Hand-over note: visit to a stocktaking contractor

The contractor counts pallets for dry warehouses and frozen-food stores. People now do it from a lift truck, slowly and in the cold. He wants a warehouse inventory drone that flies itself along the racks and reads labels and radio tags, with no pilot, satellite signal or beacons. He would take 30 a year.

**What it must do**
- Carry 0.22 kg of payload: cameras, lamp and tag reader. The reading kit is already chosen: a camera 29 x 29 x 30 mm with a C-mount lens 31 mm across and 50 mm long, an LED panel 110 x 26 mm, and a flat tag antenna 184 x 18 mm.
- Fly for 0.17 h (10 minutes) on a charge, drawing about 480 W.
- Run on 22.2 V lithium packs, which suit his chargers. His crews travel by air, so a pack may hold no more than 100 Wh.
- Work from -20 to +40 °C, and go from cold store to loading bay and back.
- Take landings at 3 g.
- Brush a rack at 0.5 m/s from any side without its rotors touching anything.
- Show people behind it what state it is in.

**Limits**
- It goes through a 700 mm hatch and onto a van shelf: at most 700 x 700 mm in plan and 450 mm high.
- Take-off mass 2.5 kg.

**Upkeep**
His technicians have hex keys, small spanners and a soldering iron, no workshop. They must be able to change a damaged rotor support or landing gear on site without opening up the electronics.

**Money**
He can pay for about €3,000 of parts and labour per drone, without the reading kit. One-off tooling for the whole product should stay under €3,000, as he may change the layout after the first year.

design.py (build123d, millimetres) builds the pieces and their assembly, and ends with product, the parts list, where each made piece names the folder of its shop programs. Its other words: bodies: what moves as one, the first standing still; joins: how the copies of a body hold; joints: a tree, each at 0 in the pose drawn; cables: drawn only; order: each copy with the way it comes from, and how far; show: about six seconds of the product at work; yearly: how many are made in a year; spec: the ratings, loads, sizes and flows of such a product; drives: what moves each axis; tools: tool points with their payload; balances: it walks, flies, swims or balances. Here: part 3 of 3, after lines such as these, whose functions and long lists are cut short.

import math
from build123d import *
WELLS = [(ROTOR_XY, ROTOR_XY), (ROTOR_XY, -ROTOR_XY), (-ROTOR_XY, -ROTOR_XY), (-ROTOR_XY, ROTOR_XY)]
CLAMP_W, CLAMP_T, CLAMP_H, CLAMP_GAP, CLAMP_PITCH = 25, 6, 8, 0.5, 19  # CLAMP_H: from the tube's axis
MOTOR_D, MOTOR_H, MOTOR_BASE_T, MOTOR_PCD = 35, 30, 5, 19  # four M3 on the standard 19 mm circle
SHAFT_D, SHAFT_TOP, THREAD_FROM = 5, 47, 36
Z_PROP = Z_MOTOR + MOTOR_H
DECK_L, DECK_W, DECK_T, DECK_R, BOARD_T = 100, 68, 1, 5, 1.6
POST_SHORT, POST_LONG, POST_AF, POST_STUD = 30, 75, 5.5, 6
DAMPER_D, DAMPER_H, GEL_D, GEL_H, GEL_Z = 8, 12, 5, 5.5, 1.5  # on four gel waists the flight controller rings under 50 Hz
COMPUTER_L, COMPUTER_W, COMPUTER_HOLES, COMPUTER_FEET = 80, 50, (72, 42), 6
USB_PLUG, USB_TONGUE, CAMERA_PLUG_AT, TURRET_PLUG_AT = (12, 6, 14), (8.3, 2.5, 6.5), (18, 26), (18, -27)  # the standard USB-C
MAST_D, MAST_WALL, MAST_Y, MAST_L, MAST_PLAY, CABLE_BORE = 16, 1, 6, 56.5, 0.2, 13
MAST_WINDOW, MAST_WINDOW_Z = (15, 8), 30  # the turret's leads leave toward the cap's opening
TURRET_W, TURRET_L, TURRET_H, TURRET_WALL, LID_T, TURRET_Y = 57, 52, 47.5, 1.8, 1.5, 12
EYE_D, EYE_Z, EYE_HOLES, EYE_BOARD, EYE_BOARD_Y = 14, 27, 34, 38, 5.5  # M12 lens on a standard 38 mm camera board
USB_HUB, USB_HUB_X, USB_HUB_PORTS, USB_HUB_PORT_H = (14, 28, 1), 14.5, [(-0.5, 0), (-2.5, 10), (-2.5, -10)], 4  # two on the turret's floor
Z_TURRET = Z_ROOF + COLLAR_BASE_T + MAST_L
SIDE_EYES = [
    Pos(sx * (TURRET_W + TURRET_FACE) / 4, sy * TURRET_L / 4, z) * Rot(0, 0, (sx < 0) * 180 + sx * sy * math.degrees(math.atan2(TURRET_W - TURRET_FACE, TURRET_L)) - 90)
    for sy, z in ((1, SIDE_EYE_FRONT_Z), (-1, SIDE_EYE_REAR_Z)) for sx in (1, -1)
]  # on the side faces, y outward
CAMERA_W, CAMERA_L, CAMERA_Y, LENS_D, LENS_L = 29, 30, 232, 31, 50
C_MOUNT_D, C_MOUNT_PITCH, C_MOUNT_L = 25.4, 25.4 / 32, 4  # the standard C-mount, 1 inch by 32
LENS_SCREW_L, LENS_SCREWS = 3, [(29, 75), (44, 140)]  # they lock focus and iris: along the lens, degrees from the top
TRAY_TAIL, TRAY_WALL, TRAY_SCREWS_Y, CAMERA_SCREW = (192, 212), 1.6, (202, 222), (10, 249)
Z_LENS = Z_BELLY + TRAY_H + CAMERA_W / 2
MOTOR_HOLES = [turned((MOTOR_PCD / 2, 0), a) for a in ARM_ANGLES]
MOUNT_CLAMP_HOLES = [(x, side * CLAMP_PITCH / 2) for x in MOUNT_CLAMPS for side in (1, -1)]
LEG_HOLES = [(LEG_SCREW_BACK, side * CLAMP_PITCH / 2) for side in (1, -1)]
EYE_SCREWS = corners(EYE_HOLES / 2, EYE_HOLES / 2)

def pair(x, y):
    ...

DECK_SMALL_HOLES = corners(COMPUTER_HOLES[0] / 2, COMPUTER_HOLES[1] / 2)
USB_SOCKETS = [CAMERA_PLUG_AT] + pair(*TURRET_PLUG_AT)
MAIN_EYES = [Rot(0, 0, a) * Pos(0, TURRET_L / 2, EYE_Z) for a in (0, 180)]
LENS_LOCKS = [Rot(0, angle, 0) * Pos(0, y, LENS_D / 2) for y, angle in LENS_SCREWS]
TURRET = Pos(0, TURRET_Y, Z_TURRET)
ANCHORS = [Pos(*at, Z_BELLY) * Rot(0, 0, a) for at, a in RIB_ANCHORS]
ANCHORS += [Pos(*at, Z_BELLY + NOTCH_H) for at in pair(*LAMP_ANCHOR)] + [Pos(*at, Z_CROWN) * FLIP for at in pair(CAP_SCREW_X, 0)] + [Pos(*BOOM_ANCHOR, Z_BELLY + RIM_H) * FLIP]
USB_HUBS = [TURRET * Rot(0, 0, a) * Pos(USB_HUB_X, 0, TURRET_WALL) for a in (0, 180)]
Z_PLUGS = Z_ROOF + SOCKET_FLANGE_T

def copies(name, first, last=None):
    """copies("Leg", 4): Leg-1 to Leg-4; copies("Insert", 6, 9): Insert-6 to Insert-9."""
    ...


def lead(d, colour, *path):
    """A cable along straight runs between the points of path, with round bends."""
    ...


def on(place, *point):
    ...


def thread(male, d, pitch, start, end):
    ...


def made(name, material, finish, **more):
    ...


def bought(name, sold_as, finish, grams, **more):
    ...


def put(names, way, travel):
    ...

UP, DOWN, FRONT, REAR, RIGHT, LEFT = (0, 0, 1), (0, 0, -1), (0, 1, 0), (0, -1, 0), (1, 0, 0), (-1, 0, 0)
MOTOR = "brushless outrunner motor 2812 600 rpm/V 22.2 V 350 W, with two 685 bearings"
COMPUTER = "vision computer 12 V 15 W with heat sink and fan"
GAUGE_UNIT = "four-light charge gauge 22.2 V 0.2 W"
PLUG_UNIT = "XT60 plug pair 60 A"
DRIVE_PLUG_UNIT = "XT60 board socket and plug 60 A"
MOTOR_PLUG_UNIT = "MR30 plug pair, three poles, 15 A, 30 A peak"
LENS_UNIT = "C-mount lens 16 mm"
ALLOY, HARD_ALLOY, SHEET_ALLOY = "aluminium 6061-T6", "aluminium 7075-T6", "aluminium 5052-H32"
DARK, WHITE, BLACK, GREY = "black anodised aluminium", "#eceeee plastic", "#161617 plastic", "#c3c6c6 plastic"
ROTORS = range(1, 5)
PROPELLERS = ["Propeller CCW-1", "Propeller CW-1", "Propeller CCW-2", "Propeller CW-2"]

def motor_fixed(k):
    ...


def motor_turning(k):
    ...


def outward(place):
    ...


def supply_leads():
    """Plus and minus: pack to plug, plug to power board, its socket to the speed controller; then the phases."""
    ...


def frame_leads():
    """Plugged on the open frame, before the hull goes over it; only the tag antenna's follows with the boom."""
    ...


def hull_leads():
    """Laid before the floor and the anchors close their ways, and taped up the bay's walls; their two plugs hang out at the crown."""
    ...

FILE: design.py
def turret_leads():
    """Each hub takes a board camera and two side cameras, and has a lead down the mast to a socket of its own."""
    port_z, window, leads = USB_HUB[2] + USB_HUB_PORT_H, Z_TURRET - MAST_L + MAST_WINDOW_Z, []
    for s, hub, (x, y) in zip((1, -1), USB_HUBS, USB_SOCKETS[1:]):
        port = USB_HUB_PORTS[0][0]
        leads += [
            lead(1.3, "black", on(TURRET, 5 * s, 2.2 * s, EYE_Z - 7), on(TURRET, 5 * s, 2.2 * s, EYE_Z + 17), on(hub, port, 0, EYE_Z + 17 - TURRET_WALL), on(hub, port, 0, port_z)),
            lead(2, "white", on(hub, -USB_HUB[0] / 2, 0, 2.5), (1.1 * s, MAST_Y + 2, Z_TURRET + TURRET_WALL + 2.5), (1.1 * s, MAST_Y + 2, window), (1.1 * s, MAST_Y - 14, window), (x, y, window), (x, y, Z_PLUGS + USB_PLUG[2])),
        ]
    for eye in SIDE_EYES:
        x, y = math.copysign(USB_HUB_X + USB_HUB_PORTS[1][0], eye.position.X), math.copysign(USB_HUB_PORTS[1][1], eye.position.Y)
        leads.append(lead(1, "orange", on(TURRET * eye, 0, -5.3, 0), on(TURRET, x, y, eye.position.Z), on(TURRET, x, y, TURRET_WALL + port_z)))
    return leads


def group(name, *steps):
    return {"group": name, "steps": list(steps)}


def frame_steps():
    steps = [
        {"put": ["Bottom plate-1"]}, put(copies("Clinch nut", 13, 16), UP, 5), put(copies("Root clamp", 4), UP, 15), put(copies("Arm pin", 4), UP, 12), put(copies("Arm", 4), UP, 20), put(copies("Root clamp", 5, 8), UP, 15),
        group("top", {"put": ["Top plate-1"]}, put(copies("Clinch nut", 12), UP, 5), put(copies("Stack screw", 4), DOWN, 20), put(copies("Spacer", 4), UP, 20), put("Speed controller-1", UP, 15), put(copies("Lock nut", 4), UP, 10)),
        put("@top", UP, 20), put(copies("Root screw", 12) + copies("Post screw", 4), DOWN, 30), put(copies("Short post", 4), UP, 10),
    ]
    for k in ROTORS:
        steps += [
            group(f"pod {k}", {"put": [f"Motor mount-{k}"]}, put(f"Arm pin-{k + 4}", UP, 12), put(motor_fixed(k) + motor_turning(k), UP, 20), put(copies("Motor screw", 4 * k - 3, 4 * k), DOWN, 12)),
            put(f"@pod {k}", DOWN, 60),
            group(f"leg {k}", {"put": [f"Leg-{k}"]}, put(f"Insert-{k}", UP, 8), put(f"Foot-{k}", DOWN, 5)),
        ]
    return steps + [
        put(copies("Clamp half", 8), UP, 15), put(copies("Clamp screw", 16), UP, 20),
        put(copies("Motor socket", 4) + copies("Motor plug", 4), UP, 15), {"put": copies("Arm tie", 8), "in_place": "tied"},
        *[put(f"@leg {k}", DOWN, 10) for k in ROTORS], put(copies("Leg screw", 8), DOWN, 12), put(copies("Toe screw", 4), UP, 12),
        group("tray", {"put": ["Battery tray-1"]}, put(copies("Small insert", 5, 6), DOWN, 6), put("Pack thermistor-1", DOWN, 40), put("Receiver antenna-1", RIGHT, 5)),
        put("@tray", DOWN, 10), put(copies("Tray screw", 4), DOWN, 45),
        put("Rangefinder-1", DOWN, 15), put("Rangefinder bracket-1", DOWN, 15), put(copies("Small screw", 5, 6), DOWN, 20),
        group("power", {"put": ["Power board-1"]}, put(["Drive socket-1", "Drive plug-1"], UP, 10)),
        put("@power", UP, 10), put("Lead sleeve-1", DOWN, 10), {"put": ["Cable tie-1"], "in_place": "threaded"}, put(copies("Short post", 5, 8), UP, 10),
        group("flight deck", {"put": ["Deck-1"]}, put(copies("Damper", 4), UP, 10), put(copies("Lock nut", 9, 12), DOWN, 8), put("Flight controller-1", UP, 8), put(copies("Controller screw", 4), UP, 8),
              put(["Receiver-1", "Radio-1"], UP, 8)),
        put("@flight deck", UP, 15), put(copies("Short post", 9, 12), UP, 10),
        group("computer deck", {"put": ["Deck-2"]}, put(["Computer-1", "Heat sink-1", "Fan-1"], UP, 10), put(copies("Computer screw", 4), DOWN, 8)),
        put("@computer deck", UP, 15), put(copies("Long post", 4), UP, 10),
        group("top deck", {"put": ["Deck-3"]}, put(copies("Clinch nut", 17, 18), DOWN, 5), put("Mast foot-1", UP, 8), put("Insert-5", FRONT, 20), put(copies("Deck screw", 4), UP, 25), put(copies("Lock nut", 13, 16), DOWN, 8),
              put(["Tag reader-1", "Rim socket-1", *copies("Camera socket", 3)], UP, 20), put("Radio antenna-1", LEFT, 5)),
        put("@top deck", UP, 20), put(copies("Lock nut", 5, 8), UP, 10),
    ]


def hull_steps():
    return [
        group("indicator", {"put": ["Indicator holder-1"]}, put(copies("Small insert", 4), REAR, 8), put("Indicator board-1", REAR, 6),
              put(["Green lamp-1", "Red lamp-1", *copies("Distance sensor", 2)], REAR, 6), put(copies("Small screw", 4), REAR, 10)),
        group("reader", {"put": ["Camera tray-1"]}, put(copies("Insert", 19, 20), DOWN, 8), put("Reading camera-1", UP, 10), put(copies("Camera screw", 2), DOWN, 12),
              put(["Reading lens-1", *copies("Lens screw", 2)], FRONT, 30), put("Camera plug-4", REAR, 10)),
        *[group(f"anchor-{k}", {"put": [f"Anchor-{k}"]}, put(f"Insert-{k + 5}", -at.z_axis.direction, 8)) for k, at in enumerate(ANCHORS, 1)],
        group("hull", {"put": ["Hull-1"]}, put("Side sensor-1", LEFT, 5), put("Hull floor-1", DOWN, 10),
              put(copies("@anchor", 10), DOWN, 70), put(copies("@anchor", 11, 13), UP, 12),
              put("Lamp plate-1", FRONT, 35), put(copies("Anchor screw", 9, 10), DOWN, 70), put(["Flood lamp-1", "Lamp driver-1"], FRONT, 8), put("Lamp socket-1", FRONT, 8),
              put(["Charge gauge-1", *copies("Gauge light", 4)], UP, 10), put("Corner strip-1", (1, 1, 0), 5), put("Corner strip-2", (1, -1, 0), 5),
              put("@indicator", REAR, 20), put("@reader", DOWN, 45)),
        put("@hull", UP, 235), put(copies("Anchor screw", 8) + copies("Anchor screw", 11, 12), DOWN, 12), put(["Rim plug-1", "Camera plug-1"], UP, 10),
    ]


def crown_steps():
    def inside(name, place, back):
        return {"put": [name], "path": [[-back * v for v in outward(place)], [0, 0, TURRET_H + 10]]}

    return [
        group("boom", {"put": ["Boom-1"]}, put("Tag antenna-1", UP, 8)),
        put("@boom", UP, 15), put(copies("Deck screw", 5, 6) + ["Boom screw-1"], UP, 12), put("Cap-1", UP, 45), put(copies("Cap screw", 2), UP, 45),
        group("turret", {"put": ["Turret-1"]}, put("Mast-1", DOWN, 20), *[inside(f"Turret window-{k + 1}", e, 6) for k, e in enumerate(MAIN_EYES)],
              *[{"put": [f"Camera hub-{k + 1}"], "path": [[x, 0, 0], [0, 0, TURRET_H + 10]]} for k, (x, _) in enumerate(pair(-USB_HUB_X, 0))],
              *[inside(f"Side camera-{k + 1}", e, 13) for k, e in enumerate(SIDE_EYES)], *[inside(f"Turret camera-{k + 1}", e, 2.6) for k, e in enumerate(MAIN_EYES)],
              put(copies("Turret screw", 4), FRONT, 30), put(copies("Turret screw", 5, 8), REAR, 30), put("Turret lid-1", UP, 5), put(copies("Lid screw", 2), UP, 10)),
        put("@turret", UP, 60), put("Collar screw-1", REAR, 70),
        *[{"put": [name], "path": [[0, 0, 10], [0, -50, 0]]} for name in copies("Camera plug", 2, 3)],
        put(PROPELLERS, UP, 100), put(copies("Propeller washer", 4), UP, 15), put(copies("Propeller nut", 4), UP, 15),
        group("pack", {"put": ["Battery-1"]}, put("Battery sleeve-1", FRONT, 140)), put("@pack", DOWN, 40), {"put": copies("Strap", 2), "in_place": "wound"},
        put(["Frame plug-1", "Battery plug-1"], REAR, 20), put("Balance plug-1", REAR, 20),
    ]


product = {
    "name": "Warehouse inventory drone",
    "yearly": 30,
    "pieces": {
        **made("Hull", "foam", "#343b3a plastic"),
        **made("Hull floor", "foam", "#343b3a plastic"),
        **made("Anchor", "PA12", WHITE),
        **made("Bottom plate", ALLOY, DARK),
        **made("Top plate", ALLOY, DARK),
        **made("Deck", ALLOY, DARK),
        **made("Arm", HARD_ALLOY, DARK),
        **made("Mast", ALLOY, DARK),
        **made("Root clamp", ALLOY, "aluminium"),
        **made("Clamp half", ALLOY, "aluminium"),
        **made("Motor mount", HARD_ALLOY, "aluminium", threads=[thread(False, 3, 0.5, (*at, 0), (*at, CLAMP_H - CLAMP_GAP / 2)) for at in MOUNT_CLAMP_HOLES + LEG_HOLES]),
        **made("Leg", "PA12", GREY),
        **made("Cap", "PA12", WHITE),
        **made("Mast foot", "PA12", WHITE),
        **made("Turret", "PA12", WHITE),
        **made("Turret lid", "PA12", WHITE),
        **made("Boom", "PA12", BLACK),
        **made("Lamp plate", SHEET_ALLOY, "white paint"),
        **made("Camera tray", "PA12", WHITE),
        **made("Indicator holder", "PA12", BLACK),
        **made("Battery tray", "PA12", "#7b7f7e plastic"),
        **made("Rangefinder bracket", "PA12", WHITE),
        **made("Battery sleeve", "foam", BLACK),
        **made("Power board", "FR4", "#1d5c34 plastic"),
        **made("Indicator board", "FR4", WHITE),
        **made("Lamp driver", "FR4", "#1d5c34 plastic"),
        **bought("Motor base", MOTOR, "aluminium", 11, threads=[thread(False, 3, 0.5, (*at, 0), (*at, MOTOR_BASE_T)) for at in MOTOR_HOLES]),
        **bought("Motor stator", MOTOR, "steel", 20),
        **bought("Motor winding", MOTOR, "copper", 12),
        **bought("Bearing outer ring", MOTOR, "steel", 1.2),
        **bought("Bearing inner ring", MOTOR, "steel", 0.6),
        **bought("Motor bell", MOTOR, "black paint", 16),
        **bought("Motor magnets", MOTOR, "chrome", 11),
        **bought("Motor shaft", MOTOR, "steel", 7, threads=[thread(True, 5, 0.8, (0, 0, THREAD_FROM), (0, 0, SHAFT_TOP))]),
        **bought("Motor shim", MOTOR, "brass", 0.1),
        **bought("Motor clip", MOTOR, "blackened steel", 0.2),
        **bought("Propeller CCW", "propeller 9.4 x 5 inch, anticlockwise", BLACK, 12, material="PA6-GF30"),
        **bought("Propeller CW", "propeller 9.4 x 5 inch, clockwise", BLACK, 12, material="PA6-GF30"),
        **bought("Speed controller", "four-channel speed controller 22.2 V 4 x 40 A, with a current limit on each", "#202428 plastic", 24),
        **bought("Flight controller", "flight controller with inertial unit 5 V 1.5 W", "#202428 plastic", 12),
        **bought("Receiver", "radio control receiver 5 V 0.3 W", "#2b2f66 plastic", 5),
        **bought("Radio", "data radio 5.8 GHz 5 V 2 W", "aluminium", 12),
        **bought("Receiver antenna", "self-adhesive flexible antenna 2.4 GHz 28 x 8 with U.FL lead", BLACK, 0.5),

        **bought("Radio antenna", "self-adhesive flexible antenna 5.8 GHz 28 x 8 with U.FL lead", BLACK, 0.5),
        **bought("Tag reader", "UHF tag reader module 5 V 3 W", "aluminium", 12),
        **bought("Tag antenna", "flat UHF antenna 184 x 18", "#c9d6d6 plastic", 7),
        **bought("Computer", COMPUTER, "#1d5c34 plastic", 70, threads=[thread(False, 2.5, 0.45, (*at, -COMPUTER_FEET), (*at, BOARD_T)) for at in DECK_SMALL_HOLES]),
        **bought("Heat sink", COMPUTER, "aluminium", 36),
        **bought("Fan", COMPUTER, BLACK, 13),
        **bought("Turret camera", "USB board camera 38 x 38 with M12 lens 5 V 1 W", BLACK, 16,
                 threads=[thread(False, 2, 0.4, (x, EYE_BOARD_Y - TURRET_L / 2, z), (x, EYE_BOARD_Y - TURRET_L / 2 - 4, z)) for x, z in EYE_SCREWS]),
        **bought("Side camera", "miniature USB camera module 10 x 10 5 V 0.3 W", BLACK, 1.5),
        **bought("Camera hub", "three-port USB 2.0 hub module 28 x 14 5 V 0.2 W", "#1d5c34 plastic", 1.5),
        **bought("Turret window", "infrared filter window 10 x 7", BLACK, 0.3, material="acrylic"),
        **bought("Flood lamp", "chip-on-board LED panel 110 x 26 12 V 4 W", "#f2ee4a plastic", 9),
        **bought("Lamp socket", "two-pole socket and plug 2 A", "#4fa6dc plastic", 0.6),
        **bought("Reading camera", "global-shutter USB 3 camera 29 x 29 C-mount 5 V 2.5 W", BLACK, 42,
                 threads=[thread(False, 3, 0.5, (x, y - CAMERA_Y, -CAMERA_W / 2), (x, y - CAMERA_Y, 6 - CAMERA_W / 2)) for x, y in pair(*CAMERA_SCREW)]
                 + [thread(False, C_MOUNT_D, C_MOUNT_PITCH, (0, CAMERA_L, 0), (0, CAMERA_L - C_MOUNT_L - 1, 0))]),
        **bought("Reading lens", LENS_UNIT, BLACK, 48,
                 threads=[thread(True, C_MOUNT_D, C_MOUNT_PITCH, (0, 0, 0), (0, -C_MOUNT_L, 0))] + [thread(False, 2, 0.4, on(at, 0, 0, 0), on(at, 0, 0, -LENS_SCREW_L - 1)) for at in LENS_LOCKS]),
        **bought("Lens screw", LENS_UNIT, "steel", 0.5, threads=[thread(True, 2, 0.4, (0, 0, 0), (0, 0, -LENS_SCREW_L))]),
        **bought("Charge gauge", GAUGE_UNIT, "#343b3a plastic", 1),
        **bought("Gauge light", GAUGE_UNIT, "#e4e8d8 plastic", 0.05),
        **bought("Corner strip", "self-adhesive nylon strip 52 x 5", WHITE, 0.3, material="PA6"),
        **bought("Green lamp", "LED block 16 x 16 green 5 V 0.3 W", "#3cf06a plastic", 1),
        **bought("Red lamp", "LED block 16 x 16 red 5 V 0.3 W", "#ff3c1e plastic", 1),
        **bought("Distance sensor", "time-of-flight sensor module 13 x 10 5 V 0.1 W", BLACK, 0.6),
        **bought("Side sensor", "time-of-flight sensor in housing 5 V 0.1 W", WHITE, 2),
        **bought("Rangefinder", "laser rangefinder 12 m 5 V 0.4 W", BLACK, 4),
        **bought("Battery", "lithium polymer pack 6S 22.2 V 4.5 Ah 25C", "#1b1e1e plastic", 680),
        **bought("Pack thermistor", "film thermistor 10k on a foam pad", BLACK, 0.2),
        **bought("Strap", "hook-and-loop strap 16 x 250", BLACK, 3, material="fabric", flexible=True),
        **bought("Frame plug", PLUG_UNIT, "#e0a81c plastic", 4),
        **bought("Battery plug", PLUG_UNIT, "#e0a81c plastic", 4),
        **bought("Drive socket", DRIVE_PLUG_UNIT, "#e0a81c plastic", 4),
        **bought("Drive plug", DRIVE_PLUG_UNIT, "#e0a81c plastic", 4),
        **bought("Motor plug", MOTOR_PLUG_UNIT, "#e0a81c plastic", 1),
        **bought("Motor socket", MOTOR_PLUG_UNIT, "#e0a81c plastic", 1),
        **bought("Rim socket", "panel socket, 16 poles at 2 mm, keyed, 2 A", WHITE, 1.5),
        **bought("Rim plug", "cable plug, 16 poles at 2 mm, keyed, 2 A", WHITE, 1.5),
        **bought("Camera socket", "USB-C panel socket", BLACK, 1.5),
        **bought("Camera plug", "USB-C cable plug", "#232a52 plastic", 1.5),
        **bought("Arm tie", "cable tie 100 x 2.5, releasable", BLACK, 0.1, material="PA6", flexible=True),
        **bought("Lead sleeve", "silicone-coated glass-fibre sleeve, bore 6, wall 0.8, 20 long", BLACK, 0.4, material="silicone"),
        **bought("Cable tie", "cable tie 100 x 2.5", BLACK, 0.1, material="PA6", flexible=True),
        **bought("Balance plug", "seven-pole balance plug of the pack", WHITE, 0.5),
        **bought("Spacer", "nylon spacer 6 x 3.2 x 8", WHITE, 0.2, material="PA6"),
        **bought("Damper", "silicone gel bobbin M3 8 x 12 male-female, 0.35 N/mm", "#3d6fb8 plastic", 1.2, threads=[thread(True, 3, 0.5, (0, 0, 0), (0, 0, -POST_STUD)), thread(False, 3, 0.5, (0, 0, DAMPER_H), (0, 0, DAMPER_H - 4.5))]),
        **{name: {"bought": f"hexagon standoff M3 x {length} male-female", "material": ALLOY, "finish": "aluminium",
                  "threads": [thread(False, 3, 0.5, (0, 0, 0), (0, 0, POST_STUD + 2)), thread(True, 3, 0.5, (0, 0, length), (0, 0, length + POST_STUD))]}
           for name, length in (("Short post", POST_SHORT), ("Long post", POST_LONG))},
        **{name: {"bought": size} for name, size in {
            "Root screw": "ISO7380 M3x20", "Post screw": "ISO7380 M3x25", "Clamp screw": "ISO7380 M3x14", "Motor screw": "ISO7380 M3x8", "Leg screw": "ISO7380 M3x10", "Toe screw": "ISO7380 M3x8",
            "Stack screw": "ISO7380 M3x16", "Controller screw": "ISO7380 M3x5", "Computer screw": "ISO7380 M2.5x6", "Deck screw": "ISO7380 M3x10", "Collar screw": "ISO7380 M3x12",
            "Anchor screw": "ISO7380 M3x8", "Cap screw": "ISO7380 M3x10", "Camera screw": "ISO7380 M3x8", "Tray screw": "ISO7380 M3x8", "Boom screw": "ISO7380 M3x8",
            "Lid screw": "TAPPING 2.2x6.5", "Lock nut": "ISO10511 M3", "Propeller nut": "ISO7040 M5", "Propeller washer": "ISO7089 M5",
            "Insert": "INSERT M3x5", "Small insert": "INSERT M2x4", "Clinch nut": "CLINCH M3", "Arm pin": "ISO2338 3x8", "Foot": "FOOT 8x3"}.items()},
        "Turret screw": {"bought": "ISO4762 M2x25", "finish": "zinc steel"},
        "Small screw": {"bought": "ISO4762 M2x6", "finish": "blackened steel"},
    },
    "bodies": {"frame": ["Bottom plate-1"], **{f"rotor {k}": motor_turning(k) + [PROPELLERS[k - 1], f"Propeller washer-{k}", f"Propeller nut-{k}"] for k in ROTORS}},
    "joints": [{"name": f"rotor {k}", "type": "hinge", "on": "frame", "moves": f"rotor {k}", "at": [*WELLS[k - 1], Z_PROP], "axis": [0, 0, 1]} for k in ROTORS],
    # Full throttle on the loaded pack (20.8 V) is 11,000 rpm and 0.22 N m: 14.4 A and 300 W a motor, 14.8 N a rotor, twice the weight in all.
    # On a fresh pack the current limit holds it there. Hover is 7,800 rpm and 0.11 N m.
    "drives": [{"joint": f"rotor {k}", "by": [f"Motor stator-{k}", f"Motor magnets-{k}"], "rated": 0.15, "peak": 0.22, "speed": 66000, "brake": False} for k in ROTORS],
    # The payload (cameras, lamp and tag reader) is among the pieces, and is named here once more
    "tools": [{"on": "Reading lens-1", "at": [0, CAMERA_Y + CAMERA_L + LENS_L, Z_LENS], "payload_kg": 0.22}],
    "balances": True,
    # Screws and posts in metal threads get thread locker. Glue on the foam is a hot melt for polypropylene.
    # Radio and tag reader are bonded to their decks with heat-conducting tape, and stay within 35 K of the air; other small modules sit on foam tape.
    "joins": [
        *[[name, "Hull-1", "glue"] for name in copies("Anchor", 13) + copies("Corner strip", 2) + ["Hull floor-1", "Camera tray-1", "Indicator holder-1", "Lamp driver-1", "Charge gauge-1", "Side sensor-1"]],
        # The inserts are knurled and set hot
        *[[f"Insert-{k + 1}", name, "press"] for k, name in enumerate(copies("Leg", 4) + ["Mast foot-1"] + copies("Anchor", 13) + ["Camera tray-1"] * 2)],
        *[[f"Small insert-{k + 1}", name, "press"] for k, name in enumerate(["Indicator holder-1"] * 4 + ["Battery tray-1"] * 2)],
        *[[f"Foot-{k}", f"Leg-{k}", "glue"] for k in ROTORS],
        *[[f"Clinch nut-{k + 1}", name, "press"] for k, name in enumerate(["Top plate-1"] * 12 + ["Bottom plate-1"] * 4 + ["Deck-3"] * 2)],
        *[[f"Arm pin-{k + 1}", name, "press"] for k, name in enumerate(copies("Root clamp", 4) + copies("Motor mount", 4))],
        *[[name, f"Arm-{k}", "clamp"] for k in ROTORS for name in (f"Root clamp-{k}", f"Root clamp-{k + 4}", *copies("Clamp half", 2 * k - 1, 2 * k))],
        *[[f"Arm tie-{k + 4 * j}", name, "tie"] for j, half in enumerate(("plug", "socket")) for k in ROTORS for name in (f"Arm-{k}", f"Motor {half}-{k}")],
        *[[name, "Deck-3", "glue"] for name in ["Rim socket-1"] + copies("Camera socket", 3)],
        ["Rim plug-1", "Rim socket-1", "press"], *[[f"Camera plug-{k + 1}", name, "press"] for k, name in enumerate(copies("Camera socket", 3) + ["Reading camera-1"])],
        ["Drive socket-1", "Power board-1", "solder"],
        ["Radio antenna-1", "Mast foot-1", "glue"], ["Receiver antenna-1", "Battery tray-1", "glue"], ["Pack thermistor-1", "Battery tray-1", "glue"],
        *[[f"Motor mount-{k}", f"Arm-{k}", "clamp"] for k in ROTORS],
        ["Mast foot-1", "Mast-1", "clamp"], ["Turret-1", "Mast-1", "glue"],
        *[[name, "Turret-1", "glue"] for name in copies("Side camera", 4) + copies("Turret window", 2) + copies("Camera hub", 2)],
        ["Receiver-1", "Deck-1", "glue"], ["Radio-1", "Deck-1", "glue"], ["Tag reader-1", "Deck-3", "glue"], ["Tag antenna-1", "Boom-1", "glue"],
        ["Flood lamp-1", "Lamp plate-1", "glue"], ["Lamp socket-1", "Lamp driver-1", "solder"],
        *[[name, "Indicator board-1", "solder"] for name in ["Green lamp-1", "Red lamp-1"] + copies("Distance sensor", 2)],
        ["Rangefinder-1", "Rangefinder bracket-1", "glue"], ["Battery sleeve-1", "Battery-1", "glue"],
        ["Cable tie-1", "Bottom plate-1", "tie"], ["Cable tie-1", "Lead sleeve-1", "tie"],
        # The straps close by hook and loop
        *[[strap, name, "tie"] for strap in copies("Strap", 2) for name in ("Battery sleeve-1", "Battery tray-1")],
    ],
    # Rails:
    #   22.2 V, 22 A in hover, 60 A at the limits: pack, XT60 plug (the isolator), 4 mm2 leads, main fuse and shunts on the power board, XT60 to the speed controller.
    #   5 V, 0.5 A, own fuse and converter: flight controller, which feeds only receiver, rangefinder and pack thermistor.
    #   12 V, 2.2 A, own fuse and converter: computer, whose sockets give 5 V to radio, tag reader, reading camera and the two hubs with their three cameras each.
    #   12 V, 0.5 A, own fuse and converter: lamp driver behind 0.75 A, and through a 5 V regulator indicator board and side sensor. A short in the rim leaves the other rails up.
    #   22.2 V, 10 mA, own 0.25 A fuse: charge gauge.
    # Motors 1 to 4: one channel each, limited to 14.5 A, three 18 AWG phase leads and a plug on the arm; speed from back EMF, braked electrically.
    # Stop: the receiver's kill command makes the flight controller shut all four channels. Its antenna hangs under the hull, the data radio's stands in the cap.
    # The pack has no cut-out and is warmed before flight: the flight controller lands on low voltage or a hot pack, and doesn't arm with one under 10 C.
    "cables": supply_leads() + frame_leads() + hull_leads() + turret_leads(),
    "order": frame_steps() + hull_steps() + crown_steps(),
    "show": [
        {"move": {f"rotor {k}": (-1) ** (k + 1) * 360 for k in ROTORS}, "seconds": 1.5},
        {"light": True, "seconds": 0.5},
        {"move": {f"rotor {k}": (-1) ** (k + 1) * 3600 for k in ROTORS}, "seconds": 4, "steady": True},
    ],
    "spec": {"grams": 2500, "volts": 22.2, "watts": 480, "run_hours": 0.17,
             "loads": [{"on": name, "newtons": 21, "way": list(DOWN)} for name in ("Battery tray-1", "Hull-1")]},  # a landing at 3 g
}
